Subject: Reel-handling cranes for a plastics plant

We fit out one plastics producer's site and need two cranes a year for it: an indoor overhead crane with a slewing gripper, on its own runway. One operator must pick up reels and containers, turn them and set them into machines.

The load is 2,000 kg. Reels are 650 to 900 mm in diameter and stand on the floor; their 90 mm journals are 2.5 to 3.0 m apart. Containers are 2.0 to 2.5 m wide, with a 42 mm socket in each end, 300 mm above the floor and higher than their centre of mass. We need 4.5 m of lift at 3.5 m/min or more, and a quarter turn either way within 20 s. A lowered reel must stay within 15 mm of its place.

The six foundations are cast in two rows 21.55 m apart, at 6 m pitch, each with four M24 anchors on a 420 mm square. The gripper must cover 6 m along the hall and 15 m across it, at 35 and 18 m/min. The lowest roof steel is at 9.8 m. The crane without its runway may weigh 10 t, and mid-span may sag 30 mm under load and trolley.

Duty is group A5. Electrical equipment must be IP54 and run on 400 V three-phase, with 7.72 kW as the rated power of everything together. The crane must refuse to lift more than 10% over its rated load.

We aim at 280,000 euros each with runway, before erection. The builder is a crane and steelwork shop. Its lathe takes work up to 1 m long, and its plate comes in 6 m lengths.

Please send us a proposal.

**Design reasoning**

**What the load and the hall ask for**

1. **Working masses.** I allow 1,260 kg for beam, arms and moving guides, so the ropes carry 3,260 kg. Trolley and turntable add 1,420 kg, so 4,680 kg rolls on the girders. These are estimates.

2. **Two girders, with the trolley on top.** Under a single girder, ring and hoist would hang below the steel and cost about 1 m of lift. Two box girders 2,500 mm apart leave 2,140 mm between flanges, and what hangs from the turntable between them turns within a radius of about 950 mm.

3. **Girder depth follows from sag.** Each girder is 700 mm deep and 360 mm wide, with 8 mm flanges and 6 mm webs: I = 1.01×10⁹ mm⁴. Half the rolling mass at mid-span gives 22,960 N × 21,550³ / (48 E I) = 23 mm. At 600 mm depth it would be 32 mm, over the limit. Bending stress from this load is only 43 MPa. The web seams are cut to give 24 mm of camber.

4. **Runway.** HEA 300 beams stand on six HEA 360 columns, all bought sections, which suits the price. One braced bay a side takes the forces along the hall. A buffer hit at 0.47 m/s (70% of full speed, as the travel switch slows the bridge first) with 7.5 t on one side, stopped in 200 mm, peaks at m v² / s = 8.3 kN at most, or 12 kN in the brace.

**Keeping a hanging reel still**

5. **Ropes lift, columns guide.** Ropes alone let the beam swing and twist. A rigid mast with 5 m of travel would stand above 13 m when raised, through the roof. So two telescopic columns, 840 mm either side of the slew axis, guide the beam, and four rope falls carry it.

6. **Eight moving tubes per column.** The lathe limits a tube to 1,000 mm. Eight tubes of 640 mm stroke give 5,120 mm, which covers 5,000 mm of lift plus overrun. Drawn out, the guide bands are still 319 mm apart, middle to middle; seven tubes would leave 228 mm. Diameters run from 182 to 112 mm. Slit acetal bands in turned grooves cost far less than rolling guides at two cranes a year.

7. **One foot resists roll.** The left foot's pin lies across the beam. The right foot floats along its pin, so the columns don't fight each other. I estimate 6 kN m of roll in an emergency stop from full speed. That speed is allowed only in the top metre, where the last tube is still nested and bends most at its plain lower end: with its 6 mm wall, 6 kN m / 50.3 cm³ = 119 MPa.

**Hoist, slew and travel**

8. **Hoist.** Rope pull is 3,260 × 9.81 / 4 = 8.0 kN; an 8 mm rope of 45 kN gives a factor of 5.6. The drum needs 2 × 8.0 × 0.108 = 1.73 kN m, and the 3 kW gearmotor gives 2.2 kN m. At 11.7 rpm the beam moves at 4 m/min. Twice that speed would need about 6 kW and break the 7.72 kW limit. Left- and right-hand grooves keep the load central; 5 m of lift uses 14.7 of 17 turns.

9. **Slew.** A bought 414 mm ball ring hangs under the trolley's spine. A 3 m reel has 2,000 × 3² / 12 = 1,500 kg m²; reaching 1 rpm in 1 s takes 160 N m, plus the gripper's share. The drive gives 330 × 99 / 17 = 1,920 N m before losses.

10. **Travel.** Two 190 N m drives on 250 mm wheels push the bridge with 3.0 kN. Rolling resistance at 1% of 10.9 t is 1.1 kN. The trolley's two 80 N m drives on 160 mm wheels give 2.0 kN against 0.5 kN. The heaviest bridge wheel carries 37 kN, so each 108 kN bearing sees about 18 kN. One rail guides; wider treads on the other take up gauge error.

**Holding journals and sockets**

11. **Slides.** Two 150 × 150 × 6 tubes run side by side on bronze blocks in channel tracks. One left- and right-hand Tr40 × 7 screw moves both equally, so the load stays under the slew axis; separate screws would need synchronising. Its 3.5° lead angle holds without power. The chain drive gives 26 × 25 / 19 = 34 N m, about 4.8 kN per slide at a thread friction of 0.13; an empty arm needs about 0.6 kN.

12. **Hooks and folding paws.** Fixed 25 mm hook plates with bronze liners take the journals. For containers, a paw with a 40 mm spigot hangs down inside each hook. A load on the spigot presses the paw against a solid stop, so the jack doesn't carry it. At the spigot's tip 9.81 kN gives 9,810 × 86 / 6,283 = 134 MPa; 42CrMo4, quenched and tempered, yields at 650 MPa or more. The 2.5 kN jack has its shortest lever, 72 mm, with the paw hanging: 180 N m. Folded, the paw needs about 120 N m and the lever is 153 mm.

**Making two a year**

- No castings: patterns can't be paid back on two cranes. Structure is S355 plate and stock section, welded.
- Plate is laser-cut, apart from the plasma-cut joint plates. Corners are chamfered clear of seams, and closed tubes get vent holes.
- Girder plates stay within 6 m. Flange seams lie 1,665 and 4,650 mm from the middle, web seams 3,000 and 4,950 mm.
- Wheel bearing plates are bored, and the ring's seat and deck faced, after welding, because heat moves them.
- Wheels, their axles and the sheaves are turned from 42CrMo4. The pinion is hobbed and its teeth hardened.
- Bought: gearmotors, jacks, slewing ring, bearings, screw, ropes, buffers, enclosures and electronics.

**Power and signals**

- A conductor line feeds the bridge. Three flat cables hang in eleven loops to the trolley.
- Cables drop through the ring's bore and twist in a free loop. A coiled cable follows the beam down.
- Load pins block lifting above 1.1 times payload, and stop lowering on a slack rope. One operator works the crane from a radio hand transmitter. Loss of radio drops the contactors and closes every brake.

**Erection and service**

1. Erect and brace the runway.
2. Fit wheels into the carriages through their bottom windows; set the carriages on the rails.
3. Bolt the girders on, square the bridge, then ream and dowel the joints.
4. Fit the bridge cabinet and festoon.
5. Build the trolley with ring, turntable, hoist and columns; set it on the girders.
6. Assemble the gripper, pin it to the columns, reeve the ropes and level it with the turnbuckles.
7. Wire up, set the limits and load-test.

The chain guard comes off away from the motor, and pins are held by circlips.

**Check against the brief**

- 2,000 kg: to be tested. Ropes, hoist drive, girders and spigots are worked above, but not every piece in the load path: the others, among them runway beams, trolley frame, turntable, slides, tracks, hooks, paws and slewing ring, have to be calculated before release.
- Foundations: met, 21,550 mm between rows, 6,000 mm pitch, 26 mm holes on a 420 mm square.
- Lift and speed: met, 5.0 m at 4 m/min for 4.5 m at 3.5 m/min.
- Reels: met for shafts shorter than 3.4 m. Hooks span 2,225 to 3,425 mm between plate middles; they open past the shaft's ends, sink, and close on the journals from outside. Folded paws leave a 513 mm radius. The seats sink to 220 mm; the smallest reel has its journals at 325 mm.
- Containers: met. Spigot tips open to 2,786 mm, collars close to 1,758 mm, and spigots sink to 220 mm.
- Quarter turn: met, 15 s at full speed plus 1 s for ramps, of 20 s, with 180° each way.
- Coverage: met, 6.53 m and 17.4 m for 6 m and 15 m.
- Travel speeds: 40 and 20 m/min with the gripper in its top metre. Missed below that, where bridge and trolley only creep. Stiffer columns would cost mass and money, so I ask the buyer: is full speed with the gripper raised enough?
- 15 mm placing: missed on the estimate, and to be tested. With both columns leaning the same way it is 12 + 1.4 = 13.4 mm; I estimate 12 mm of play each way at full depth. Leaning opposite ways they turn the beam, and a journal 1,500 mm out can move up to 12 × 1,500 / 840 = 21 mm, before slew backlash. The play has to be worked out from the tubes' tolerances, and the guide bands fitted closer. Creep ramps of 0.05 m/s² would add about 7 mm of lag while bridge or trolley gathers creep speed, and miss with 19 mm. They are set to 0.01 m/s², which leaves 7 / 5 = 1.4 mm, at the cost of slower starts and stops.
- Sag: met by calculation, 23 of 30 mm.
- Roof: met, highest point 8.86 m under steel at 9.8 m.
- Mass: met on the estimate, 8.9 of 10 t.
- Power: met, 7.72 kW as the sum of the ratings, on 400 V.
- IP54: met for enclosures, motors, sensors, mains switch, lamps and radio receiver; missed for the conductor line with its collector, and for the braking resistor. A festoon must replace the conductor line: its loops have to clear the runway's columns and the mains switch, and its towing arm has to reach round the beam. A closed resistor is larger, and needs a place on the trolley clear of the cabinet and its cables.
- A5: rope factor worked; weld fatigue to be calculated and tested, life of drives and bearings to be calculated.
- Overload cut-out: to be tested.
- Price: not costed; quotes and shop hours have to be summed against 280,000 euros. Stock sections, weldments, plain guide bands and bought drives serve it.

The weak spot is the columns. Long thin tubes are soft when drawn out, hence the creep speed. Foam buffers that yield 50 mm would stop the bridge at 0.47² / 0.05 = 4.4 m/s² in a full hit. The reel alone, 1.79 m below the foot's pin, would then give 2,000 × 4.4 × 1.79 = 15.8 kN m of roll, or 446 MPa in a last tube with a 4 mm wall, past yield. So the bridge has hydraulic buffers with 200 mm of stroke, 700 mm long on 60 mm stalks, and that tube's wall is 6 mm: all 3,260 kg at 1.1 m/s², doubled for swing, give 12.8 kN m / 50.3 cm³ = 255 MPa. An M30 screw holds the foot to a 40 mm plug in the tube: on a lever of about 50 mm it is pulled with 256 kN, or 456 MPa on 561 mm²; an M20 would see 1,045 MPa. The M30 needs class 10.9 and a preload above that pull; the model specifies neither yet. The plug's weld is 12 mm deep and carries 12.8 kN m / (π × 50²) = 1,630 N/mm, or 136 MPa in shear; at 8 mm it would be 204 MPa, where the steel begins to yield.

Still open, and not yet in the model below:

- Runway festoon and closed resistor: hold up release.
- Closer guide bands and the foot screw's class and preload: likewise.
- Travel speed: the buyer's answer holds up the columns.

design.py (build123d, millimetres) builds the pieces and their assembly, and ends with product, the parts list, where each made piece names the folder of its shop programs. Part 1 of 5:

FILE: design.py
"""2 t double-girder crane with a slewing, column-guided reel gripper. x runs along the runway, y along the girders."""
import math
import re
from collections import namedtuple
from functools import cache
from itertools import combinations

from build123d import *

SPAN = 21550
PAYLOAD = 2000  # kg
GAP = 0.05  # taken off a shaft for a slip fit
PILOT, FACED_T = 3, 22  # a centring spigot's length, and a plate of 25 once it is faced
UNDERCUT = (2.5, 0.3)  # DIN 509, where a ground seat meets a shoulder

# Runway: on each side two rolled beams, bolted on three columns
HEA_H, HEA_B, HEA_WEB, HEA_FLANGE = 290, 300, 8.5, 14  # HEA 300
POST_H, POST_WEB, POST_FLANGE = 350, 10, 17.5  # HEA 360, its strong axis across the runway
RUNWAY_X, BAY = 1500, 6000  # the middle column, and the columns' pitch
RUNWAY_Z = 7200  # underside of the beams: the hooks' seats sink to 220 over the floor
PAD_T = 25
BASE_W, BASE_HOLES, HEAD_RIM = 500, 420, 20
HEAD_BOLTS = [(x, y) for x in (-70, 70) for y in (-90, 90)]
STIFFENER_X, STIFFENER_T = (20, BAY), 10  # in each beam's web, over the columns
BRACE, BRACE_L, BRACE_RISE, BRACE_T = (120, 120, 5), 7600, 6300, 12  # one bay a side takes the forces along the runway
BRACE_ANGLE, BRACE_FROM = math.degrees(math.atan2(BRACE_RISE, BAY)), (math.hypot(BRACE_RISE, BAY) - BRACE_L) / 2
BRACE_BOLTS = (350, 430)  # along the brace from a column's axis
RUNWAY_RAIL = (50, 30)
RUNWAY_STOP, RUNWAY_STOP_H = (150, 150, 8), 300
RUNWAY_L = 2 * (BAY + RUNWAY_STOP[0])
RUNWAY_TOP = RUNWAY_Z + HEA_H
CONDUCTOR_Y, CONDUCTOR_Z, HANGERS = 200, RUNWAY_Z + 110, range(1000 - BAY, BAY, 2000)
MAINS_Z, MAINS_T, MAINS_L, MAINS_HOLES = 1500, 10, 200, 230  # the mains switch on a column
COLLECTOR_X, COLLECTOR_SCREWS = 700, (-42, 42)  # on the right end carriage

# Box girders
GIRDER_X, GIRDER_Z = 1250, RUNWAY_Z
GIRDER_W, GIRDER_H, GIRDER_END = 360, 700, 10650
GIRDER_TOP = GIRDER_Z + GIRDER_H
FLANGE_T, WEB_T, WEB_X = 8, 6, 144  # WEB_X: the webs' inner faces
WEB_H = GIRDER_H - 2 * FLANGE_T
SHEET_L, FLANGE_SEAM, END_WEB_L = 6000, 1665, 5700  # plate length; the flanges' seams lie clear of the webs'
INNER_FLANGE_L, SHORT_WEB_L = GIRDER_END - SHEET_L - FLANGE_SEAM, GIRDER_END - END_WEB_L - SHEET_L / 2
CAMBER_CUT = 1.2  # off each lower corner of a short web: closing these seams cambers the girder by 24; drawn level
SLOPE_L, SLOPE_H = 290, 350  # the underside rises to the end carriage
SLOPE = math.degrees(math.atan2(SLOPE_H, SLOPE_L))
SLOPE_PLATE_L = math.hypot(SLOPE_L, SLOPE_H)
SLOPE_MITRE = FLANGE_T / math.cos(math.radians(SLOPE))  # the slope plate's upright ends butt on the bottom flange and the end plate
DIAPHRAGMS, DIAPHRAGM_PITCH, DIAPHRAGM_T, DIAPHRAGM_H = 15, 1450, 5, 660
JOINT_W, JOINT_T, JOINT_H = 560, 25, 280
JOINT_BOLTS = [(x, y) for x in (-230, 230) for y in (-105, -35, 35, 105)]
JOINT_DOWELS, DOWEL_D, DOWEL_L = [(x, 0) for x in (-230, 230)], 16, 40  # reamed once the bridge is squared
RAIL_X, RAIL = 1110, (40, 30)  # over the inner web
RAIL_TOP = GIRDER_TOP + RAIL[1]
TROLLEY_RUN = 8700  # each way from mid-span: the open gripper clears the runway's columns at any slew
RAIL_STOP, RAIL_STOP_H = (100, 100, 6), 170

# End carriages
CARRIAGE_L, CARRIAGE_W, CARRIAGE_H, CARRIAGE_T = 3900, 150, 300, 8
CARRIAGE_Z = 7720  # its middle
BRIDGE_WHEEL_X, BRIDGE_WHEEL = 1750, (250, 280, 55)  # tread, flanges, tread width
BRIDGE_AXLE_Z = RUNWAY_TOP + RUNWAY_RAIL[1] + BRIDGE_WHEEL[0] / 2
FLOAT_TREADS = (70, 55)  # bridge, trolley: one rail guides, the wheels on the other take up the gauge's error
WHEEL_WELL = (320, 126, 30)  # each wheel goes in through a round-cornered window in the bottom plate
CARRIAGE_DIAPHRAGM_X = 1575  # a diaphragm closes the box beside each window
DROP_GAP, DROP_FORK = 10, 90  # the end plates straddle the rail as drop stops
STALK_D, STALK_L, STALK_Z, STALK_T = 76, 60, -20, 15
BRIDGE_BUFFER, BRIDGE_BUFFER_L, BRIDGE_STROKE = 100, 700, 200  # hydraulic: its flange, its length drawn out, and how far it yields
TROLLEY_BUFFER = 80  # as long as it is across
BRIDGE_REACH = CARRIAGE_L / 2 + CARRIAGE_T + STALK_L + STALK_T + BRIDGE_BUFFER_L

# Wheel sets: a keyed axle in two flanged roller bearings, centred in plates that are bored in line after welding
AXLE_D, HUB_L = 40, 120
JOURNAL_FIT = 0.02  # g6, ground
Key = namedtuple("Key", "w h seat hub")  # DIN 6885: its section, and its depth in the shaft and in the hub
WheelSet = namedtuple("WheelSet", "axle side bolts pilot below key")  # side, bolts, pilot: of a housing; below: its plate's reach under the axle
LIGHT = WheelSet(AXLE_D, 130, 102, 70, 70, Key(12, 8, 5, 3.3))  # trolley and drum; the bolt pattern of UCF208
HEAVY = WheelSet(50, 143, 111, 80, 75, Key(14, 9, 5.5, 3.8))  # bridge; the bolt pattern of UCF210
CHEEK_W, CHEEK_TOP, CHEEK_T = 240, 215, 15
CHEEK_OUT = CARRIAGE_W / 2 + CHEEK_T
UCF_T, UCF_RING, UCF_PILOT = 16, (2, 51), 6
GRUB_Z = 43
SPACER_WALL, SPACER_L = 5, CHEEK_OUT + UCF_RING[0] - HUB_L / 2 - 0.5  # leaves play for the welded cheeks
SPACER_D = AXLE_D + 2 * SPACER_WALL
AXLE_STEP = CHEEK_OUT + UCF_RING[1]  # beyond it, every drive axle has the gearbox's bore
AXLE_END = AXLE_STEP + 2
(KEY_W, KEY_H, KEY_SEAT, KEY_HUB), KEY_L = LIGHT.key, 50
KEY_TOP = AXLE_D / 2 + KEY_HUB
GEARBOX_Z, GEARBOX_W = 200, 110  # middle and width of a travel gearbox along its axle
DRIVE_KEY, DRIVE_END = GEARBOX_Z - 15, GEARBOX_Z + 45
BRIDGE_MOTOR, TROLLEY_MOTOR = (158, 320), (138, 280)  # diameter and length
TORQUE_Y, TORQUE_T = 170, 12

# Trolley
TROLLEY_Y = -480
TROLLEY_WHEEL_Y, TROLLEY_WHEEL = 650, (160, 190, 45)
TROLLEY_AXLE_Z = RAIL_TOP + TROLLEY_WHEEL[0] / 2
CROSS, CROSS_Y, CROSS_Z, CROSS_L = (120, 120, 8), 1130, 8110, 2190
SIDE, FRAME_L = (CARRIAGE_W, 250, 6), 2400
FRAME_Z = CROSS_Z + CROSS[0] / 2  # the long beams lie on the cross beams
SPINE, SPINE_Z, SPINE_POST = (150, 200, 8), 8280, (150, 100, 6)  # SPINE_Z: its underside
CAP_T = 5
HOOK_T, HOOK_PLAY, HOOK_SCREWS, BUMPER_Z = 10, 2.5, 58, 10  # anti-lift hooks, and the buffers above the axles
HOOK_FLOAT = 12  # to the girder's flange and to its web
TROLLEY_REACH = TROLLEY_WHEEL_Y + CHEEK_W / 2 + HOOK_T + TROLLEY_BUFFER
RAIL_END = TROLLEY_RUN + TROLLEY_REACH
STRUT = (60, 60, 4)
LAMP_Y = (-150, 150)
RESISTOR_HOLES, LASER_HOLES, LASER_X = 360, 70, 1800
TARGET, TARGET_Y, TARGET_POST = (300, 300, 5), 10560, 650  # what the distance sensors look at

# Travel limits: a proximity switch runs over a cam along the last metre at each end
CAM, CAM_L, CAM_SPARE = (40, 20), 1000, 50
SWITCH_THREAD, SWITCH_L, SWITCH_GAP = 90, 102, 3
SWITCH_TIP = CAM[1] + SWITCH_GAP
SWITCH_BRACKET, SWITCH_OUT, SWITCH_Z = (50, 60, 10), 35, 80  # SWITCH_Z: the bracket's underside over the flange that carries the cams
BRIDGE_SWITCH_X, TROLLEY_SWITCH_Y = -1580, 555

# Festoon
TRACK_X, TRACK_FROM, TRACK_TO, TRACK = 1640, -10660, 9000, (30, 32, 2)
BRACKET, BRACKET_FROM, BRACKET_L, BRACKET_PITCH, BRACKETS = (40, 40, 3), 1385, 300, 1940, 11
BRACKET_Y = [TRACK_FROM + 50 + k * BRACKET_PITCH for k in range(BRACKETS)]
LOOPS, LOOP_PITCH, LOOP_Z, TOW_Y = 11, 875, 6900, -500
CARRIER_Y = [TROLLEY_Y + TOW_Y - (LOOPS - k) * LOOP_PITCH for k in range(LOOPS + 1)]  # end clamp, carriers, tow saddle
SADDLE_Z, SADDLE_R = -130, 50  # under the track's top
CARRIER_L, FLAT_CABLE = 125, 7  # over a carrier's buffers; a cable's thickness
TOW_Z, TOW_OUT, TOW_T = 8260, TRACK_X + 130, 10

# Slewing ring and its drive
SEAT_T, SEAT_D, SEAT_DRAINS, SEAT_RELIEF = FACED_T, 416, 280, 4  # the gearmotor's lug is relieved for the outer bolts' heads
GUSSET, GUSSET_Y = (115, 160, 10), 69  # between spine and seat
RING_TOP = SPINE_Z - SEAT_T
RING_H, RACE_H, RING_BORE, BALL_D = 55, 46, 342, 414
RING_FIT = 0.25  # taken off the spigots that centre the two races
RING_IN, RING_OUT, RING_BOLTS = 368, 455, 16  # bolt circles
MODULE, RING_TEETH, PINION_TEETH, BACKLASH = 5, 99, 17, 0.3
PINION_ANGLE, PINION_W, PINION_BORE, PINION_HUB = 225, 40, 30, (50, 68)  # hub: diameter, and length over all
WASHER_D, WASHER_T, RECESS_D, RECESS = 50, 8, 52, 14  # an end washer and its screw lie sunk in pinion and sliding blocks
PINION_R = MODULE * (RING_TEETH + PINION_TEETH) / 2
PINION_AT = (PINION_R * math.cos(math.radians(PINION_ANGLE)), PINION_R * math.sin(math.radians(PINION_ANGLE)))
PINION_Z = RING_TOP - RING_H + 5
SLEW_BOLTS = [(x, y) for x in (-82, 82) for y in (-35, 35)]
SLEW_SPIGOT = 100  # its hole is bored in one set-up with the ring's spigot, and passes the pinion
DATUM_AT, DATUM_D = (-270, -90), 24  # a proximity switch finds the one hole in the deck's rim
CABLE_WAY, ENTRY_HOLES, COIL_D, TWIST_Z = 80, 130, 50, 7750  # TWIST_Z: the cables hang so low, to take the slew's twist
ENTRIES = {"hoist": (26, -12, 14), "sensors": (26, 14, 8), "gripper": (-13, 0, 14)}  # cables down the slew's axis: x, y, diameter

# Turntable and hoist
DECK_T, DECK_D, DECK_BORE, DECK_TAB = FACED_T, 620, 400, 440  # the inner race's bolts are reached through the bore
DECK_Z = RING_TOP - RING_H - DECK_T
MEMBER, MEMBER_X, MEMBER_L = (80, 160, 6), (-290, 380), 1830
MEMBER_IN = (MEMBER_X[0] + MEMBER[0] / 2, MEMBER_X[1] - MEMBER[0] / 2)
DRUM_X, DRUM_Z = 208, 8055
DRUM_D, DRUM_BORE, DRUM_L, DRUM_RIM, RIM_T = 214, 190, 1000, 250, 12
HUB_SEAT, HUB_SEAT_L = 192, 12  # bored in each end of the shell
ROPE_D, ROPE_PITCH, TURNS, ROPE_Y = 8, 10, 17, 470  # 14.7 working turns and 2.3 dead ones; ROPE_Y: where a rope leaves
GROOVE_DEPTH, GROOVE_R, CREST_D = 3, 4.25, DRUM_D - 0.5  # DIN 15061
ROPE_R = (DRUM_D + ROPE_D) / 2 - GROOVE_DEPTH + GAP
RELIEF_D, RELIEF_W, RELIEFS = 206, 16, (ROPE_Y - TURNS * ROPE_PITCH - 13, ROPE_Y + 13)  # where the grooving tool runs in and out
CLAMP_Y, CLAMP_H, CLAMP_ANGLES = RELIEFS[0], 15, (-15, -45, -75)  # three clamps on each rope's first turn
ROPE_GUARD, GUARD_GAP = (178, 50, 10), 3  # two bars along each winding keep a slack rope in its groove
DRUM_SHAFT, DRUM_BOSS, DRUM_HUB, DRUM_KEY = 60, 100, (395, 515), (18, 34.4)  # DIN 6885
HOIST_T, IDLE_Y, HOIST_Y, HOIST_BOX_Y = 20, 520, -670, -520
HOIST_PLATE_H = 285
HOIST_MOTOR = 230  # from the drum's axis
HOIST_BOLTS = [(x, y) for x in (-70, 280) for y in (-80, 80)]
ANCHOR_Y, ANCHOR_Z, ANCHOR_H, ANCHOR_T, ANCHOR_PIN = 490, 7890, 60, 20, 20
KEEPER_X, TURNBUCKLE_L, JAW_W = 50, 300, 40  # a load pin's keeper screw; the turnbuckles level the beam
JUNCTION_Y, JUNCTION_HOLES = 60, 140  # the turntable's sensors meet here
LIMIT_X, LIMIT_Z, LIMIT_HOLES, LIMIT_STROKE = 0, 7990, 50, 50  # top limit switch; it trips 10 into its stroke
CABLE_ARM_Y, CABLE_ARM_L, CABLE_ARM_GRIP = 195, 390, 320  # the coiled cable hangs from a grip on this arm

# Telescopic columns
COLUMN_Y, COLUMN_D, COLUMN_WALL = 840, 194, 5
MOUTH_Z, GLAND_D, GLAND_H = 7240, 220, 130
EYE_BOSS, EYE_BOSS_Z = (24, 28), 190  # takes a lifting eye, and a bolt in its place
SHELF_Z, SHELF_T, SHELF_W = 8075, 20, 290  # the plate that a column hangs from
COLUMN_FLANGE, COLUMN_BOLTS, COLLAR_D, COLLAR_H = 296, 254, 216, 40
FLANGE_FLAT = 140  # from a column's axis toward the drum: the flange clears the gearbox plate
COLUMN_VENT = 30  # the column breathes through its cap as the tubes run in and out
LIFT, OVERRUN, UNDERRUN = 5000, 40, 80  # down from where the beam stands; room to brake and for the ropes' stretch before the upper and the lower stop
STAGE_L, STAGE_WALL, LAST_WALL, STAGE_GAP = 1000, 4, 6, 1  # as long as the lathe takes; the last tube's wall is thicker, for a buffer hit
LETTERS = "ABCDEFGH"  # the moving tubes
COLUMN_BORE = COLUMN_D - 2 * COLUMN_WALL
STAGES = [COLUMN_BORE - 2 * STAGE_GAP - 2 * k * (STAGE_WALL + STAGE_GAP) for k in range(len(LETTERS))]  # outside diameters
STAGE_RUN = (LIFT + OVERRUN + UNDERRUN) / len(STAGES)
BAND_W, BAND_T, BAND_END, SLIT = 25, 1.5, 8, 10  # acetal guide bands at each tube's head and in each mouth
BAND_SEAT, BAND_Z = BAND_T - STAGE_GAP + GAP, STAGE_L - BAND_END - BAND_W
CATCH_W, CATCH_T, CATCH_SEAT = 8, 2, 1.2  # steel stop rings end each tube's run between the bands
MOUTH_CATCH = 2 * BAND_END + BAND_W
HEAD_CATCH = MOUTH_CATCH + CATCH_W + STAGE_RUN
MOUTH_GROOVES = [(BAND_END, BAND_W, BAND_SEAT), (MOUTH_CATCH, CATCH_W, CATCH_SEAT)]  # from, width, depth
HEAD_GROOVES = [(HEAD_CATCH, CATCH_W, CATCH_SEAT), (BAND_Z, BAND_W, BAND_SEAT)]
PLUG_H, FOOT_PAD = 40, 8
PLUG_BEVEL = 12  # welded full and dressed flush: the seam is as strong as the last tube's wall
FOOT_D, FOOT_RIM, FOOT_COLLAR, FOOT_L, PIN_Z = 120, 200, 20, 240, 7005
STAY_X, STAY, STAY_Z, STAY_L, STAY_VENT = 290, (70, 70, 4), 7065, 550, 460
STAY_CELL, CELL_STUD = (90, 7720), 34  # side-load cell: diameter and lower end
FEELER_Z, FEELER_D, FEELER_L = 7270, 24, 85  # a rod end in its tip ties it to the gland, so that the cell reads the column's bending every way
TIE_X, TIE_BALL, TIE_T = 132, 16, 15  # the rod end's bolt from the column's axis; its ball's width; the lug's thickness

# Gripper beam; heights from its underside
BEAM_Z, BEAM_H, BEAM_END, BEAM_X = 6180, 420, 985, 274
TOP_T, SIDE_T = 12, 8
END_T, END_X, END_H, COVER_T = 20, 330, 435, 8
RIB_Y, RIB_T, CORNER = 370, 20, 30
CHANNEL = (100, 50, 10)  # the four tracks
PLUG_WELD, PLUG_WELDS = 22, range(-900, 901, 200)  # hold the outer tracks to the sides
COVER_SCREWS = [(x, z) for x in (-295, 295) for z in (65, 410)] + [(0, 410)]
SCREW_Z, SCREW_D, SCREW_LEAD, JOURNAL_D = 240, 40, 7, 30  # Tr40 x 7
SUPPORT_SCREWS = [(x, z) for x in (-25, 25) for z in (-55, 55)]
HANGER_Y, HANGER_T = 60, 10
SIGN, SIGN_Z, SIGN_SCREWS = (350, 180, 3), 230, [(x, z) for x in (-160, 160) for z in (-75, 75)]
SHEAVE_Y, SHEAVE_Z, SHEAVE_D, SHEAVE_RIM, SHEAVE_W = 480, 600, 200, 224, 56
SHEAVE_BEARING, SHEAVE_FIT = (40, 80, 18), 0.03  # 6208 in an N7 seat
FORK_W, FORK_T, FORK_H, FORK_X = 150, 15, 305, 110
KEEPER_W, KEEPER_GAP = 60, 3  # under a sheave's rim, so that a slack rope stays in the groove
STAND, STAND_H, CLEVIS, CLEVIS_H, STAND_T = (180, 200, 6), 240, (FORK_W, FORK_W, 10), 200, 10
STRIKER_Z, STRIKER = 1385, (130, 240, 6)
TRAY_X, TRAY_Z, TRAY, TRAY_L = -310, 620, (130, 130, 2), 2040  # TRAY_Z: its underside
TRAY_RAIL, TRAY_RAIL_L, TRAY_SCREWS = (60, 60, 6), 2140, (-950, 0, 950)
GRIP_Y, GRIP_HOLES, GRIP_Z = -700, 70, COIL_D / 2 + 4  # holds the coiled cable's lower end in the tray
TRAY_BRACKET_H, TIE_HOLES, TIE_HOLE_Z = 170, range(-960, 600, 750), 45
TRAY_HOLES = TRAY_SCREWS + (GRIP_Y - GRIP_HOLES / 2, GRIP_Y + GRIP_HOLES / 2)
MOTOR_X, MOTOR_Z, MOTOR_SHAFT, MOTOR_FOOT, MOTOR_W = 185, 558, 25, 16, 174  # the slides' gearmotor
MOTOR_BOLTS = [(x, y) for x in (-75, 75) for y in (-60, -160)]
BASE_T, BASE_Y, BASE_SLOTS = 10, (-215, -15), [(x, y) for x in (-45, 65) for y in (-30, -200)]  # the gearmotor's base
TAKE_UP = (-8, 22)  # it slides so far along x to tension the chain
CHAIN_PITCH, CHAIN_ROLLER, CHAIN_LINKS, SPROCKETS = 12.7, 8.51, 80, (25, 19)  # 08B-1
CHAIN_C = math.hypot(MOTOR_X, MOTOR_Z - SCREW_Z)
CHAIN_ANGLE = math.degrees(math.atan2(MOTOR_Z - SCREW_Z, MOTOR_X))
GUARD, GUARD_X, GUARD_Y, GUARD_SCREWS = (210, 80, 40, 2), (5, 270), 35, (80, 220)  # height, roof, foot, sheet
CHAIN_CASE_T, CHAIN_CASE_BACK, CHAIN_CASE_GAP = 4, -44, 2  # its sheet, its back's middle, and its gap to the guard and the motor's base
WIRE_X, WIRE_Y, WIRE_DROP = -170, 580, 450  # the arms' cables pass the top plate, then the slide

# Slides, arms and paws; the left one, which leaves the beam toward +y
SLIDE, SLIDE_X, SLIDE_Z, SLIDE_Y = (150, 150, 6), -135, 35, (-50, 1300)
SLIDE_IN, SLIDE_OUT = 200, 400  # travel from where they stand
BLOCK_L, BLOCK_PLAY, BLOCK_CHAMFER = 100, 1, 8  # bronze sliding blocks, chamfered for the channel's root radius
BLOCK_RELIEF = 6  # a block's bore is countersunk at the back, clear of its axle's fillet weld
BLOCK_Y = (10, BEAM_END + END_T - SLIDE_OUT - BLOCK_L / 2)
BLOCK_T = BEAM_X - SIDE_T - CHANNEL[2] + SLIDE_X - SLIDE[0] / 2 - BLOCK_PLAY
AXLE_REACH = SLIDE[0] / 2 + BLOCK_T - RECESS - 1  # short of the washer, which thus clamps the block
NUT_Y, NUT_T, NUT_D, NUT_FLANGE = HANGER_Y + HANGER_T + SLIDE_IN, 20, 63, 16
NUT_SCREWS = [(40, 0), (0, 40), (-40, 0), (0, -40)]
JAW_T, SEAT_Z, SEAT_R, LINER_T = 25, -960, 45, 8  # hook plates; the seat suits a journal of 90
PIVOT, PIVOT_D, FOLD = (1160, -265), 30, 80
ARM_T, ARM_IN, ARM_Y = 15, 55, 1220  # cheeks: thickness, half their spacing, inner edge
PAW, PAW_TOP, TOE_X = (100, 100, 6), -210, 60
BOSS_D, BUSH_D, BUSH_L, BUSH_FLANGE = 50, 38, 26, 4  # ISO 2795
CRANK, JACK, JACK_PIN = (1020, -175), (545, -115), 20  # the jack's two pins
EYE_W, LUG_T = 31, 15
JACK_L = math.dist(CRANK, JACK)
JACK_TILT = math.degrees(math.atan2(CRANK[1] - JACK[1], CRANK[0] - JACK[0]))
STOP, STOP_Z = (50, 50), -380
SPIGOT_D, SPIGOT_L, SPIGOT_COLLAR, NOSE_T = 40, 92, 6, 25
NOSE_SCREWS = [(x, z) for x in (-40, 40) for z in (-25, 25)]
HOOK_EYE, HOOK_EYE_HOLES = (150, 60), 56  # a sensor on each hook's inner face
HATCH, HATCH_Z, HATCH_SCREWS = (60, 170, 2), -605, [(x, z) for x in (-20, 20) for z in (-75, 75)]
HAND_HOLE, WIRE_Z, SENSOR_SCREWS = 45, -480, 38
TOP_HOLE, SLIDE_HOLE, PAW_HOLE = 30, 25, 16  # for the cables' grommets
CIRCLIPS = {20: (19, 1.2), 30: (28.6, 1.5), 40: (37.5, 1.75)}  # DIN 471: groove, thickness
SHIMS, SHIM_T, PIN_PLAY = {20: 28, 30: 42, 40: 50}, 1, 1.2  # DIN 988: a ring under each circlip is chosen to suit the welded fork

# Cabinets: width, height, depth. The bridge's cabinet, and what all three hold
LARGE, SMALL, DOOR_T, CASE_T, PANEL_Z, PANEL_T = (1200, 800, 300), (600, 600, 300), 20, 1.5, 15, 5
CASE_INSET, BAR_W, BAR_T = 60, 60, 20
LARGE_AT, BEAM_CASE_AT, BRIDGE_CASE_AT = (-1370, 40, 8450), (30, 0, 1070), (GIRDER_X + GIRDER_W / 2, -10200, 8350)
ARM_HEIGHTS = (8270, 8370)
DIN_L, DIN_W, DIN_H, DIN_HOLES = 440, 35, 7.5, 420  # top-hat rail, EN 60715
DIN_LARGE, DIN_SMALL = [(x, y) for y in (170, -150) for x in (-260, 260)], [(0, 120), (0, -120)]
GLANDS, GLAND_PITCH, GLAND_BORE, GLAND_DEPTH = 8, 50, 22, 110  # to a wall
SIDE_GLANDS = [(-120, 120), (-120, 205)]  # of a small cabinet: up its side wall, and out from the back
GLAND_PLATE, GLAND_PLATE_Z = (530, 210, 2), 135  # screwed under each 600 of a cabinet's width
MODULES = {  # on the rails: width, height, depth
    "Inverter": (75, 150, 150), "Hoist inverter": (140, 200, 175), "Controller": (130, 100, 80), "Remote station": (110, 110, 80),
    "Power supply": (60, 125, 125), "Safety relay": (23, 100, 120), "Contactor": (45, 80, 95), "Isolator": (55, 85, 75), "Terminal row": (300, 60, 55),
    "Breaker": (54, 85, 75), "Reversing starter": (45, 100, 120), "Network switch": (40, 110, 90),
}
VENT, VENT_DEPTH, FAN_L = 125, 150, 45  # filter fan in a side wall, outlet in the roof: cut-out, and its middle from the back
RADIO_AT, RADIO_HOLES = (-120, 170), 190  # up the side wall, and out from the back


# ---------------------------------------------------------------- features that many pieces share
UP = (Align.CENTER, Align.CENTER, Align.MIN)


def plate(face, thickness):
    with BuildPart() as piece:
        extrude(face.sketch, thickness, dir=(0, 0, 1))
    return piece.part


def holes(d, spots):
    with Locations(*spots):
        Circle(d / 2, mode=Mode.SUBTRACT)


def outline(*points, mode=Mode.ADD):
    area = sum(a[0] * b[1] - b[0] * a[1] for a, b in zip(points, points[1:] + points[:1]))
    Polygon(*(points if area > 0 else points[::-1]), align=None, mode=mode)


def patch(x0, x1, y0, y1, mode=Mode.ADD):
    outline((x0, y0), (x1, y0), (x1, y1), (x0, y1), mode=mode)


def block(x0, x1, y0, y1, z0, z1, mode=Mode.ADD):
    with Locations(((x0 + x1) / 2, (y0 + y1) / 2, (z0 + z1) / 2)):
        Box(abs(x1 - x0), abs(y1 - y0), abs(z1 - z0), mode=mode)


def rod(d, length, start=(0, 0, 0), way=(0, 0, 1), mode=Mode.ADD):
    with Locations(Plane(start, z_dir=way).location):
        Cylinder(d / 2, length, align=UP, mode=mode)


def bore(d, length, start=(0, 0, 0), way=(0, 0, 1)):
    rod(d, length, start, way, Mode.SUBTRACT)


def circle_of(d, count, start=0.0):
    return [(d / 2 * math.cos(a := math.radians(start + 360 * k / count)), d / 2 * math.sin(a)) for k in range(count)]


def blank(w, h, thickness, corner=0, drilled=()):
    with BuildSketch() as face:
        RectangleRounded(w, h, corner) if corner else Rectangle(w, h)
        for d, spots in drilled:
            holes(d, spots)
    return plate(face, thickness)


def hollow(section, length, drilled=()):
    """A cold-formed hollow section, EN 10219, along z. drilled: (diameter, depth, start, way)."""
    w, h, wall = section
    with BuildPart() as tube:
        with BuildSketch():
            RectangleRounded(w, h, 2 * wall)
            RectangleRounded(w - 2 * wall, h - 2 * wall, wall, mode=Mode.SUBTRACT)
        extrude(amount=length)
        for hole in drilled:
            bore(*hole)
    return tube.part


def cap(section, thickness=CAP_T, drilled=((8, [(0, 0)]),)):
    """Closes a hollow section; the small hole vents it."""
    return blank(section[0], section[1], thickness, 2 * section[2], drilled)


def bar(section, length):
    with BuildPart() as piece:
        Box(*section, length, align=UP)
    return piece.part


def turned(*points):
    """Revolves a half section given as (diameter, z)."""
    with BuildPart() as piece:
        with BuildSketch(Plane.XZ):
            outline(*[(d / 2, z) for d, z in points])
        revolve(axis=Axis.Z)
    return piece.part


def undercut(d, z):
    """From a shoulder at z, upward on to a seat."""
    w, depth = UNDERCUT
    return [(d - 2 * depth, z), (d - 2 * depth, z + w), (d, z + w)]


def ring(inside, outside, z0, z1):
    return turned((inside, z0), (outside, z0), (outside, z1), (inside, z1))


def sleeve(inside, outside, length, c=0.5):
    return turned((inside + 2 * c, 0), (outside - 2 * c, 0), (outside, c), (outside, length - c), (outside - 2 * c, length), (inside + 2 * c, length), (inside, length - c), (inside, c))


def folded(points, thickness, width):
    """A strip bent square along points, its middle line, with an inside radius of one thickness."""
    with BuildPart() as piece:
        with BuildSketch():
            with BuildLine():
                FilletPolyline(*points, radius=1.5 * thickness)
            trace(line_width=thickness)
        extrude(amount=width, dir=(0, 0, 1))
    return piece.part


def gear_face(teeth, start=0):
    """Involute teeth, 20 degrees, with a tooth at the angle start."""
    pitch = MODULE * teeth / 2
    base, root, tip = pitch * math.cos(math.radians(20)), pitch - 1.25 * MODULE, pitch + MODULE
    involute = lambda r: math.tan(a := math.acos(min(base / r, 1))) - a
    half = lambda r: (math.pi * MODULE - BACKLASH) / (4 * pitch) + involute(pitch) - involute(r)
    spot = lambda r, a: Vector(r * math.cos(a), r * math.sin(a))
    radii = [max(base, root) + (tip - max(base, root)) * f for f in (0, 0.1, 0.3, 0.6, 1)]
    edges, step = [], 2 * math.pi / teeth
    for a in (math.radians(start) + k * step for k in range(teeth)):
        for side in (-1, 1):
            edges.append(Edge.make_spline([spot(r, a + side * half(r)) for r in radii]))
            if base > root:
                edges.append(Edge.make_line(spot(root, a + side * half(root)), spot(base, a + side * half(base))))
        edges.append(Edge.make_three_point_arc(spot(tip, a - half(tip)), spot(tip, a), spot(tip, a + half(tip))))
        edges.append(Edge.make_three_point_arc(spot(root, a + half(root)), spot(root, a + step / 2), spot(root, a + step - half(root))))
    return Face(Wire(edges))


# ---------------------------------------------------------------- runway
def rolled_beam(h, web, flange, length):
    with BuildSketch() as face:
        Rectangle(HEA_B, h)
        with Locations(*[(s * (HEA_B + web) / 2, 0) for s in (-1, 1)]):
            RectangleRounded(HEA_B, h - 2 * flange, 27, mode=Mode.SUBTRACT)
    return plate(face, length)


def make_runway_beam():
    """z from the middle column, y up. The holes leave room to set the gauge."""
    with BuildPart() as beam:
        add(rolled_beam(HEA_H, HEA_WEB, HEA_FLANGE, RUNWAY_L / 2))
        for z, x in [(column + along, across) for column in (0, BAY) for along, across in HEAD_BOLTS if column + along > 0]:
            bore(24, HEA_FLANGE, (x, -HEA_H / 2, z), (0, 1, 0))
    return beam.part


def make_runway_column():
    return rolled_beam(POST_H, POST_WEB, POST_FLANGE, RUNWAY_Z - 2 * PAD_T)


def make_web_stiffener():
    with BuildSketch() as face:
        patch(HEA_WEB / 2, HEA_WEB / 2 + 135, HEA_FLANGE - HEA_H / 2, HEA_H / 2 - HEA_FLANGE)
        chamfer(face.vertices().group_by(Axis.X)[0], 30)  # clear of the root radii
    return plate(face, STIFFENER_T)


def make_brace():
    """Two lengths are butt-welded."""
    return hollow(BRACE, BRACE_L / 2)


def make_brace_cap():
    return cap(BRACE, BRACE_T, [(12, [(0, 35)])])


def make_brace_tongue():
    """x along the brace from a column's axis."""
    with BuildSketch() as face:
        patch(BRACE_BOLTS[0] - 50, BRACE_FROM - BRACE_T, -50, 50)
        holes(22, [(x, 0) for x in BRACE_BOLTS])
    return plate(face, BRACE_T)


def make_brace_gusset():
    """Stands on a column's web; x from the column's axis, y up."""
    slanted = lambda along, across: tuple(Vector(along, across).rotate(Axis.Z, BRACE_ANGLE))[:2]
    with BuildSketch() as face:
        outline((POST_WEB / 2, -100), slanted(BRACE_BOLTS[1] + 50, -60), slanted(BRACE_BOLTS[1] + 50, 60), (POST_WEB / 2, 200))
        holes(22, [slanted(x, 0) for x in BRACE_BOLTS])
    return plate(face, BRACE_T)


def make_runway_limit_cam():
    return bar(CAM, CAM_L)


def make_girder_limit_cam():
    return bar(CAM, CAM_L)


def switch_bracket():
    """Welded on with its edge toward -y."""
    w, length, thickness = SWITCH_BRACKET
    with BuildSketch() as face:
        patch(-w / 2, w / 2, -SWITCH_OUT, length - SWITCH_OUT)
        fillet(face.vertices().group_by(Axis.Y)[-1], 10)
        holes(12, [(0, 0)])
    return plate(face, thickness)


def make_bridge_switch_bracket():
    return switch_bracket()


def make_trolley_switch_bracket():
    return switch_bracket()


def make_base_plate():
    """Its four M24 anchors belong to the floor."""
    return blank(BASE_W, BASE_W, PAD_T, 10, [(26, [(x * BASE_HOLES / 2, y * BASE_HOLES / 2) for x in (-1, 1) for y in (-1, 1)])])


def make_head_plate():
    return blank(HEA_B + 2 * HEAD_RIM, POST_H + 2 * HEAD_RIM, PAD_T, 10, [(22, HEAD_BOLTS)])


def make_runway_rail():
    return bar(RUNWAY_RAIL, BAY)


def make_runway_stop():
    return hollow(RUNWAY_STOP, RUNWAY_STOP_H)


def make_target_plate():
    return blank(*TARGET, 10)


def make_target_post():
    return hollow(STRUT, TARGET_POST)


def make_switch_plate():
    return blank(MAINS_L, MAINS_HOLES + 40, MAINS_T, 10, [(6, [(0, s * MAINS_HOLES / 2) for s in (-1, 1)])])


def make_mains_switch():
    with BuildPart() as switch:
        add(screwed_box(150, MAINS_L, 110, MAINS_HOLES))
        rod(65, 118)
        block(-7, 7, -36, 36, 118, 140)  # its handle
    return switch.part


def make_conductor_line():
    """Four-pole line in a slotted housing."""
    with BuildPart() as line:
        block(-BAY, BAY, -30, 30, -44, 44)
        block(-BAY, BAY, -20, 30, -12, 12, Mode.SUBTRACT)
    return line.part


def make_hanger_clip():
    """Claws the beam's lower flange and cradles the conductor line."""
    edge, low = HEA_B / 2 - CONDUCTOR_Y, RUNWAY_Z - CONDUCTOR_Z
    with BuildSketch() as face:
        patch(edge - 30, 0, low - 10, low + HEA_FLANGE + 10)
        patch(-20, 0, low, -44)
        patch(-34, 34, -50, -18)
        patch(edge - 30, edge, low, low + HEA_FLANGE, Mode.SUBTRACT)
        patch(-30, 30, -44, 0, Mode.SUBTRACT)
    return plate(face, 40)


def make_current_collector():
    top, wall = CARRIAGE_Z - CONDUCTOR_Z, CARRIAGE_W / 2 - CONDUCTOR_Y
    with BuildPart() as collector:
        block(-110, 110, -20, 70, -11.5, 11.5)  # the sprung shoes bear on the conductors
        block(-20, 20, 50, 70, 0, top + 20)
        block(-20, 20, wall, 70, top - 20, top + 20)
        block(-60, 60, wall, wall + 8, top - 25, top + 25)
        for x in COLLECTOR_SCREWS:
            bore(9, 8, (x, wall, top), (0, 1, 0))
    return collector.part


# ---------------------------------------------------------------- girders and end carriages
def make_middle_flange():
    return blank(GIRDER_W, 2 * FLANGE_SEAM, FLANGE_T)


def make_inner_flange():
    return blank(GIRDER_W, INNER_FLANGE_L, FLANGE_T)


def make_top_end_flange():
    return blank(GIRDER_W, SHEET_L, FLANGE_T)


def make_bottom_end_flange():
    return blank(GIRDER_W, SHEET_L - SLOPE_L, FLANGE_T)


def make_slope_plate():
    """A wide flat along z, mitred at both ends."""
    x, skew = FLANGE_T / 2, FLANGE_T / 2 * SLOPE_H / SLOPE_L
    with BuildPart() as piece:
        with BuildSketch(Plane.XZ):
            outline((-x, -skew), (x, skew), (x, SLOPE_PLATE_L + skew), (-x, SLOPE_PLATE_L - skew))
        extrude(amount=GIRDER_W / 2, both=True)
        bore(10, FLANGE_T, (-x, 0, SLOPE_PLATE_L / 2), (1, 0, 0))  # vents the box
    return piece.part


def make_long_web():
    return blank(SHEET_L, WEB_H, WEB_T)


def make_short_web():
    x, y = SHORT_WEB_L / 2, WEB_H / 2
    with BuildSketch() as face:
        outline((CAMBER_CUT - x, -y), (x - CAMBER_CUT, -y), (x, y), (-x, y))
    return plate(face, WEB_T)


def make_end_web():
    rise = SLOPE_H + SLOPE_MITRE - FLANGE_T
    with BuildSketch() as face:
        outline((0, 0), (END_WEB_L - rise * SLOPE_L / SLOPE_H, 0), (END_WEB_L, rise), (END_WEB_L, WEB_H), (0, WEB_H))
    return plate(face, WEB_T)


def make_diaphragm():
    with BuildSketch() as face:
        patch(-WEB_X, WEB_X, -DIAPHRAGM_H, 0)
        chamfer(face.vertices(), 20)  # clear of the long seams
    return plate(face, DIAPHRAGM_T)


def make_girder_end_plate():
    with BuildSketch() as face:
        patch(-JOINT_W / 2, JOINT_W / 2, GIRDER_Z + SLOPE_H - CARRIAGE_Z, GIRDER_TOP - CARRIAGE_Z)
        chamfer(face.vertices(), 15)
        holes(22, JOINT_BOLTS)
        holes(DOWEL_D, JOINT_DOWELS)
    return plate(face, JOINT_T)


def make_trolley_rail():
    return bar(RAIL, RAIL_END / 2)


def make_rail_stop():
    return hollow(RAIL_STOP, RAIL_STOP_H)


def make_festoon_bracket():
    return hollow(BRACKET, BRACKET_L)


def carriage_side(drilled=()):
    with BuildSketch() as face:
        Rectangle(CARRIAGE_L, CARRIAGE_H - 2 * CARRIAGE_T)
        holes(HEAVY.pilot + 4, [(s * BRIDGE_WHEEL_X, BRIDGE_AXLE_Z - CARRIAGE_Z) for s in (-1, 1)])
        for d, spots in drilled:
            holes(d, spots)
    return plate(face, CARRIAGE_T)


def make_carriage_side():
    return carriage_side()


def make_collector_side():
    return carriage_side([(8, [(COLLECTOR_X + x, 0) for x in COLLECTOR_SCREWS])])


def make_carriage_top():
    return blank(CARRIAGE_L, CARRIAGE_W, CARRIAGE_T, drilled=[(6, [(LASER_X, s * LASER_HOLES / 2) for s in (-1, 1)])])


def make_carriage_bottom():
    with BuildSketch() as face:
        Rectangle(CARRIAGE_L, CARRIAGE_W)
        with Locations(*[(s * BRIDGE_WHEEL_X, 0) for s in (-1, 1)]):
            RectangleRounded(*WHEEL_WELL, mode=Mode.SUBTRACT)
    return plate(face, CARRIAGE_T)


def make_carriage_diaphragm():
    with BuildSketch() as face:
        Rectangle(CARRIAGE_W - 2 * CARRIAGE_T, CARRIAGE_H - 2 * CARRIAGE_T)
        chamfer(face.vertices().group_by(Axis.Y)[-1], 10)  # clear of the top plate's seams; the box breathes here
    return plate(face, CARRIAGE_T)


def make_carriage_end():
    low = RUNWAY_TOP + DROP_GAP - CARRIAGE_Z
    with BuildSketch() as face:
        patch(-CARRIAGE_W / 2, CARRIAGE_W / 2, low, CARRIAGE_H / 2)
        patch(-DROP_FORK / 2, DROP_FORK / 2, low, low + RUNWAY_RAIL[1], Mode.SUBTRACT)
        fillet(face.vertices(), 5)
        holes(10, [(0, STALK_Z)])
    return plate(face, CARRIAGE_T)


def make_joint_pad():
    return blank(JOINT_W, JOINT_H - 10, JOINT_T, 10, [(20, JOINT_BOLTS), (DOWEL_D, JOINT_DOWELS)])


def make_dowel():
    return turned((0, 0), (DOWEL_D - 2, 0), (DOWEL_D, 3), (DOWEL_D, DOWEL_L - 3), (DOWEL_D - 2, DOWEL_L), (0, DOWEL_L))


def make_buffer_stalk():
    return ring(STALK_D - 10, STALK_D, 0, STALK_L)


def make_buffer_disc():
    with BuildSketch() as face:
        Circle(BRIDGE_BUFFER / 2 + 5)
        holes(16, [(0, 0)])
    return plate(face, STALK_T)


def buffer(size):
    return turned((0, -25), (12, -25), (12, 0), (size, 0), (size, size - 25), (size - 30, size), (0, size))


def make_bridge_buffer():
    """Drawn out; its head goes back by the stroke."""
    d, end, body = BRIDGE_BUFFER, BRIDGE_BUFFER_L, BRIDGE_BUFFER_L - BRIDGE_STROKE - 20
    return turned((0, -25), (16, -25), (16, 0), (d, 0), (d, 15), (75, 15), (75, body), (30, body), (30, end - 20), (80, end - 20), (80, end), (0, end))


def make_trolley_buffer():
    return buffer(TROLLEY_BUFFER)


# ---------------------------------------------------------------- wheel sets; z along the axle, y up
def housing_holes(size):
    return [(x * size.bolts / 2, y * size.bolts / 2) for x in (-1, 1) for y in (-1, 1)]


def bearing_plate(size):
    with BuildSketch() as face:
        patch(-CHEEK_W / 2, CHEEK_W / 2, -size.below, CHEEK_TOP)
        fillet(face.vertices(), 8)
        holes(size.pilot, [(0, 0)])
        holes(14, housing_holes(size) + [(0, TORQUE_Y)])
    return plate(face, CHEEK_T)


def make_bridge_bearing_plate():
    return bearing_plate(HEAVY)


def make_trolley_bearing_plate():
    return bearing_plate(LIGHT)


def wheel(size, tread, flange, width):
    w, face, h, d, hub = width / 2, width / 2 + 19, HUB_L / 2, size.axle, 2 * size.axle
    half = [(tread, w), (flange, w + 3), (flange, face - 2), (flange - 4, face), (hub, face), (hub, h - 1), (hub - 2, h), (d + 2, h), (d, h - 1)]
    with BuildPart() as piece:
        add(turned(*half, *[(across, -z) for across, z in half[::-1]]))
        block(-size.key.w / 2, size.key.w / 2, 0, d / 2 + size.key.hub, -h, h, Mode.SUBTRACT)
    return piece.part


def make_bridge_wheel():
    return wheel(HEAVY, *BRIDGE_WHEEL)


def make_trolley_wheel():
    return wheel(LIGHT, *TROLLEY_WHEEL)


def make_wide_bridge_wheel():
    return wheel(HEAVY, *BRIDGE_WHEEL[:2], FLOAT_TREADS[0])


def make_wide_trolley_wheel():
    return wheel(LIGHT, *TROLLEY_WHEEL[:2], FLOAT_TREADS[1])


def axle(size, driven):
    d, end = size.axle - JOURNAL_FIT, DRIVE_END if driven else AXLE_END
    tip = AXLE_D - JOURNAL_FIT if driven else d
    step = [(d, AXLE_STEP), *undercut(tip, AXLE_STEP)] if tip < d else []
    with BuildPart() as piece:
        add(turned((0, -AXLE_END), (d - 2, -AXLE_END), (d, 1 - AXLE_END), *step, (tip, end - 1), (tip - 2, end), (0, end)))
        for seat, z in [(size, 0), (LIGHT, DRIVE_KEY)][:1 + driven]:
            with BuildSketch(Plane((0, seat.axle / 2 - seat.key.seat, z), x_dir=(0, 0, 1), z_dir=(0, 1, 0))):
                SlotOverall(KEY_L, seat.key.w)
            extrude(amount=seat.key.h, mode=Mode.SUBTRACT)
        if driven:
            bore(12, 26, (0, 0, end), (0, 0, -1))  # M12, draws the gearbox's hollow shaft on
    return piece.part


def make_idle_axle():
    return axle(LIGHT, False)


def make_drive_axle():
    return axle(LIGHT, True)


def make_bridge_idle_axle():
    return axle(HEAVY, False)


def make_bridge_drive_axle():
    return axle(HEAVY, True)


def parallel_key(key):
    with BuildSketch() as face:
        SlotOverall(KEY_L, key.w)
    return plate(face, key.h)


def make_key():
    return parallel_key(LIGHT.key)


def make_bridge_key():
    return parallel_key(HEAVY.key)


def make_spacer():
    return sleeve(AXLE_D + 0.5, SPACER_D, SPACER_L)


def make_bridge_spacer():
    return sleeve(HEAVY.axle + 0.5, HEAVY.axle + 2 * SPACER_WALL, SPACER_L)


def make_torque_sleeve():
    return sleeve(15, 40, GEARBOX_Z - TORQUE_T / 2 - CHEEK_OUT)


def bearing_housing(size):
    r = size.axle / 2
    with BuildPart() as housing:
        add(blank(size.side, size.side, UCF_T, (size.side - size.bolts) / 2, [(16, housing_holes(size))]))
        with Locations((0, 0, UCF_T)):
            Cone(r + 29, r + 26, 20, align=UP)
        rod(size.pilot - GAP, UCF_PILOT, way=(0, 0, -1))
        rod(7, r + 38, (0, 0, 27), (0, 1, 0))  # grease nipple
        bore(size.axle + 12, 40 + UCF_PILOT, (0, 0, -UCF_PILOT))
        bore(size.axle + 32, 4, (0, 0, 32))  # the seal lies a little deep
    return housing.part


def bearing_ring(size):
    with BuildPart() as piece:
        add(ring(size.axle, size.axle + 11.8, *UCF_RING))
        bore(8, size.axle, (0, 0, GRUB_Z), (1, 0, 0))
    return piece.part


def make_bearing_housing():
    return bearing_housing(LIGHT)


def make_bearing_ring():
    return bearing_ring(LIGHT)


def make_bridge_bearing_housing():
    return bearing_housing(HEAVY)


def make_bridge_bearing_ring():
    return bearing_ring(HEAVY)


@cache
def motor(d, length):
    """An IEC brake motor along z: end shield, finned frame, fan cowl, and the terminal box on +y."""
    r, cowl = d / 2, 0.62 * length
    with BuildPart() as piece:
        rod(0.92 * d, 0.08 * length)
        with BuildSketch():
            Circle(0.84 * r)
            with PolarLocations(0.88 * r, 20):
                Rectangle(0.2 * r, 0.06 * r)
        extrude(amount=cowl)
        add(turned((0, cowl), (d, cowl), (d, 0.93 * length), (0.82 * d, length), (0.66 * d, length), (0.66 * d, length - 3), (0, length - 3)))
        with BuildSketch(Plane((0, 0.7 * r, 0.33 * length), x_dir=(1, 0, 0), z_dir=(0, 1, 0))):
            RectangleRounded(0.62 * d, 0.36 * length, 8)
        extrude(amount=0.3 * r + 42)
    return piece.part


def travel_gearmotor(d, length):
    """Shaft-mounted bevel gearbox with its torque lug; the motor points along +x."""
    with BuildPart() as piece:
        with BuildSketch():
            RectangleRounded(170, 170, 30)
        extrude(amount=GEARBOX_W / 2, both=True)
        with BuildSketch():
            with Locations((0, TORQUE_Y / 2)):
                SlotCenterToCenter(TORQUE_Y, 56, rotation=90)
            holes(15, [(0, TORQUE_Y)])
        extrude(amount=TORQUE_T / 2, both=True)
        add(Plane((85, 35, 0), x_dir=(0, 0, -1), z_dir=(1, 0, 0)) * motor(d, length))
        bore(60.2, GEARBOX_W, (0, 0, -GEARBOX_W / 2))
    return piece.part


def make_bridge_gearmotor():
    return travel_gearmotor(*BRIDGE_MOTOR)


def make_trolley_gearmotor():
    return travel_gearmotor(*TROLLEY_MOTOR)


def hollow_shaft():
    end = DRIVE_END - GEARBOX_Z + 1
    with BuildPart() as piece:
        rod(60, end + 12 + GEARBOX_Z - (CHEEK_OUT + UCF_RING[1]), (0, 0, CHEEK_OUT + UCF_RING[1] - GEARBOX_Z))
        bore(AXLE_D, 200, (0, 0, end), (0, 0, -1))
        block(-KEY_W / 2, KEY_W / 2, 0, KEY_TOP, end - 200, end, Mode.SUBTRACT)
        bore(13, 20, (0, 0, end))
    return piece.part


def make_bridge_gearmotor_shaft():
    return hollow_shaft()


def make_trolley_gearmotor_shaft():
    return hollow_shaft()


# ---------------------------------------------------------------- trolley
def make_far_side_beam():
    return hollow(SIDE, FRAME_L)


def make_near_side_beam():
    w, h, wall = SIDE
    lamps = [(6, wall, (0, -h / 2, FRAME_L / 2 + y), (0, 1, 0)) for y in LAMP_Y]
    top = [(6, wall, (x, h / 2, z), (0, -1, 0)) for x, z in [(0, FRAME_L / 2 + s * RESISTOR_HOLES / 2) for s in (-1, 1)] + [(s * LASER_HOLES / 2, FRAME_L - 100) for s in (-1, 1)]]
    return hollow(SIDE, FRAME_L, lamps + top)


def make_side_cap():
    return cap(SIDE)


def make_cross_beam():
    """Along z, with x up; both ends are mitred."""
    h = CROSS[0] / 2
    with BuildPart() as beam:
        with Locations((0, 0, -CROSS_L / 2 - h)):
            add(hollow(CROSS, CROSS_L + 2 * h))
        with BuildSketch(Plane.XZ):
            outline((-h - 1, h + 1 - CROSS_L / 2), (h + 1, -h - 1 - CROSS_L / 2), (h + 1, CROSS_L / 2 + h + 1), (-h - 1, CROSS_L / 2 - h - 1))
        extrude(amount=CROSS[1], both=True, mode=Mode.INTERSECT)
    return beam.part


def make_cross_cap():
    return blank(160, CROSS[1], CAP_T, 16, [(8, [(0, 0)])])


def make_spine_post():
    return hollow(SPINE_POST, SPINE_Z - FRAME_Z, [(8, SPINE_POST[2], (0, SPINE_POST[1] / 2, 55), (0, -1, 0))])


def make_spine():
    _, h, wall = SPINE
    return hollow(SPINE, FRAME_L, [(6 if s else CABLE_WAY, wall if s else h, (0, h / 2, (FRAME_L + s * ENTRY_HOLES) / 2), (0, -1, 0)) for s in (-1, 0, 1)])


def make_cable_entry():
    with BuildPart() as entry:
        add(screwed_box(100, 100, 20, ENTRY_HOLES))
        for x, y, d in ENTRIES.values():
            bore(d + 0.2, 20, (x, y, 0))
    return entry.part


def make_spine_cap():
    return cap(SPINE)

def make_ring_seat():
    """z from the spigot that centres the inner race; machined after welding."""
    (x, y), top = PINION_AT, PILOT + SEAT_T
    with BuildPart() as seat:
        with BuildSketch(Plane.XY.offset(top)):
            with Locations((x + 45, y + 45)):
                RectangleRounded(310, 230, 25)
        extrude(amount=SEAT_RELIEF - SEAT_T)
        rod(SEAT_D, SEAT_T, (0, 0, PILOT))
        rod(RING_BORE - RING_FIT, PILOT)
        for d, spots in ((CABLE_WAY, [(0, 0)]), (SLEW_SPIGOT, [PINION_AT]), (7, circle_of(SEAT_DRAINS, 4, 45)),
                         (12, circle_of(RING_IN, RING_BOLTS, 180 / RING_BOLTS) + [DATUM_AT]), (8, [(x + u, y + v) for u, v in SLEW_BOLTS])):
            for centre in spots:
                bore(d, top, (*centre, 0))
    return seat.part


def make_seat_gusset():
    """x out from the spine's side, y up from the seat."""
    w, h, thickness = GUSSET
    with BuildSketch() as face:
        outline((0, 20), (20, 0), (w, 0), (w, 15), (15, h), (0, h))
    return plate(face, thickness)


def make_bumper_plate():
    return blank(CARRIAGE_W, 100, CHEEK_T, drilled=[(12, [(x, 0) for x in (-HOOK_SCREWS, 0, HOOK_SCREWS)])])


def make_lift_off_hook():
    """Reaches under the girder's top flange; x points outward, y up from the buffer."""
    edge, flange = GIRDER_X - GIRDER_W / 2 - RAIL_X, GIRDER_TOP - FLANGE_T - TROLLEY_AXLE_Z - BUMPER_Z
    neck, lip = edge - HOOK_FLOAT, GIRDER_X - WEB_X - WEB_T - RAIL_X - HOOK_FLOAT
    with BuildSketch() as face:
        outline((CHEEK_OUT, 50), (-CHEEK_OUT, 50), (-CHEEK_OUT, flange - 20), (-CHEEK_OUT + 25, flange - 45), (lip, flange - 45), (lip, flange - HOOK_PLAY), (neck, flange - HOOK_PLAY), (neck, -50), (CHEEK_OUT, -50))
        fillet(face.vertices(), 4)
        with GridLocations(HOOK_SCREWS, 0, 3, 1):
            SlotCenterToCenter(8, 13.5, rotation=90, mode=Mode.SUBTRACT)  # to set the play
    return plate(face, HOOK_T)


def make_cabinet_arm():
    return hollow(STRUT, -LARGE_AT[0] - BAR_T - RAIL_X - SIDE[0] / 2, [(8, STRUT[2], (0, -STRUT[1] / 2, 80), (0, 1, 0))])


def case_bar(case, below=0):
    """Carries one side of a cabinet; y from the cabinet's middle."""
    h = case[1] / 2
    with BuildSketch() as face:
        patch(-BAR_W / 2 - 5, BAR_W / 2 + 5, -h - below, h)
        holes(10, [(0, s * (h - CASE_INSET)) for s in (-1, 1)])
    return plate(face, BAR_T)


def make_large_cabinet_bar():
    return case_bar(LARGE)


def make_small_cabinet_bar():
    return case_bar(SMALL, BRIDGE_CASE_AT[2] - SMALL[1] / 2 - GIRDER_TOP)


def make_cabinet_post():
    return case_bar(SMALL, BEAM_CASE_AT[2] - SMALL[1] / 2 - BEAM_H)


def make_tow_arm():
    return hollow(STRUT, TOW_OUT - RAIL_X - SIDE[0] / 2)


def make_tow_plate():
    """Reaches round the track; x from the track's middle, y from its top."""
    out, top = TOW_OUT - TRACK_X, TOW_Z - GIRDER_TOP + STRUT[1] / 2
    with BuildSketch() as face:
        outline((out - 65, top), (out - 5, top), (out - 5, SADDLE_Z - 90), (-50, SADDLE_Z - 90), (-50, SADDLE_Z - 35), (out - 65, SADDLE_Z - 35))
        fillet(face.vertices(), 8)
        holes(8, [(s * 25, SADDLE_Z - 62) for s in (-1, 1)])
    return plate(face, TOW_T)


def make_festoon_track():
    """C-track along z, with y up from its top."""
    w, h, t = TRACK
    with BuildSketch() as face:
        patch(-w / 2, w / 2, -h, 0)
        patch(t - w / 2, w / 2 - t, t - h, -t, Mode.SUBTRACT)
        patch(-5, 5, -h, -t, Mode.SUBTRACT)
    return plate(face, TRACK_TO - TRACK_FROM)


def make_track_clip():
    """Goes round a bracket and holds the track under it."""
    w, h, b = TRACK[0] / 2, TRACK[1], BRACKET[0] / 2
    with BuildPart() as clip:
        block(-w - 3, w + 3, -b - 3, b + 3, -h - 3, 2 * b + 3)
        block(-w - 3, w + 3, -b, b, 0, 2 * b, Mode.SUBTRACT)
        block(-w, w, -b - 3, b + 3, -h, 0, Mode.SUBTRACT)
        block(-9, 9, -b - 3, b + 3, -h - 3, 0, Mode.SUBTRACT)
    return clip.part


def saddle():
    rod(2 * SADDLE_R, 96, (-48, 0, SADDLE_Z), (1, 0, 0))
    block(-48, 48, -SADDLE_R, SADDLE_R, SADDLE_Z - SADDLE_R, SADDLE_Z - 5, Mode.SUBTRACT)


def carrier(clamped):
    w, h, t = TRACK
    with BuildPart() as piece:
        block(-4, 4, -28, 28, -70, -10)
        if clamped:
            block(t - w / 2, w / 2 - t, -28, 28, t - h, -t)
        else:
            for y in (-16, 16):
                rod(26, w - 2 * t - 1, (t + 0.5 - w / 2, y, t - h + 13), (1, 0, 0))
        block(-48, 48, -28, 28, -62, -45)
        for x in (-48, 42):
            block(x, x + 6, -28, 28, SADDLE_Z, -45)
        rod(14, CARRIER_L, (0, -CARRIER_L / 2, -54), (0, 1, 0))  # its buffers
        saddle()
    return piece.part


def make_cable_carrier():
    return carrier(False)


def make_end_clamp():
    return carrier(True)


def make_tow_saddle():
    with BuildPart() as piece:
        saddle()
        block(-48, 48, -TOW_T / 2 - 6, -TOW_T / 2, SADDLE_Z - 80, SADDLE_Z)
        for x in (-25, 25):
            bore(9, 6, (x, -TOW_T / 2, SADDLE_Z - 62), (0, -1, 0))
    return piece.part


# ---------------------------------------------------------------- slewing ring, turntable and hoist
def make_inner_race():
    with BuildSketch() as face:
        Circle(BALL_D / 2 - 0.25)
        holes(RING_BORE, [(0, 0)])
        holes(13.5, circle_of(RING_IN, RING_BOLTS, 180 / RING_BOLTS))
    return plate(face, RACE_H)


def make_geared_race():
    with BuildPart() as race:
        extrude(gear_face(RING_TEETH, PINION_ANGLE), RACE_H, dir=(0, 0, 1))
        bore(BALL_D, RACE_H)
        with Locations(*circle_of(RING_OUT, RING_BOLTS, 180 / RING_BOLTS)):
            bore(13.5, RACE_H)
    return race.part


def make_pinion():
    with BuildPart() as pinion:
        with BuildSketch() as face:
            add(gear_face(PINION_TEETH))
            fillet(face.vertices().sort_by_distance((0, 0, 0))[:2 * PINION_TEETH], 2.3)  # the root as a hob leaves it
        extrude(amount=PINION_W, dir=(0, 0, 1))
        rod(*PINION_HUB)
        bore(PINION_BORE, PINION_HUB[1])
        bore(RECESS_D, RECESS)
        block(0, PINION_BORE / 2 + 3.3, -4, 4, 0, PINION_HUB[1], Mode.SUBTRACT)  # DIN 6885
    return pinion.part


def make_end_washer():
    return ring(9, WASHER_D, 0, WASHER_T)


def make_slew_gearmotor():
    with BuildPart() as piece:
        add(blank(196, 110, 12, 12, [(9, SLEW_BOLTS)]))
        rod(90, 30)
        with BuildSketch(Plane.XY.offset(25)):
            RectangleRounded(110, 120, 20)
        extrude(amount=115)
        add(Plane((0, -60, 90), x_dir=(1, 0, 0), z_dir=(0, -1, 0)) * motor(138, 400))
        rod(SLEW_SPIGOT - GAP, PILOT, way=(0, 0, -1))
        bore(40.2, 100 + PILOT, (0, 0, -PILOT))
    return piece.part


def make_slew_gearmotor_shaft():
    """z from the pinion's underside."""
    end, shoulder = RECESS + 1, PINION_HUB[1]
    with BuildPart() as shaft:
        rod(PINION_BORE - 0.02, shoulder - end, (0, 0, end))
        rod(40, SPINE_Z + 99.9 - PINION_Z - shoulder, (0, 0, shoulder))
        block(0, PINION_BORE / 2 + 3, -4, 4, end + 2, shoulder - 3)  # its key
        bore(8, 20, (0, 0, end))
    return shaft.part
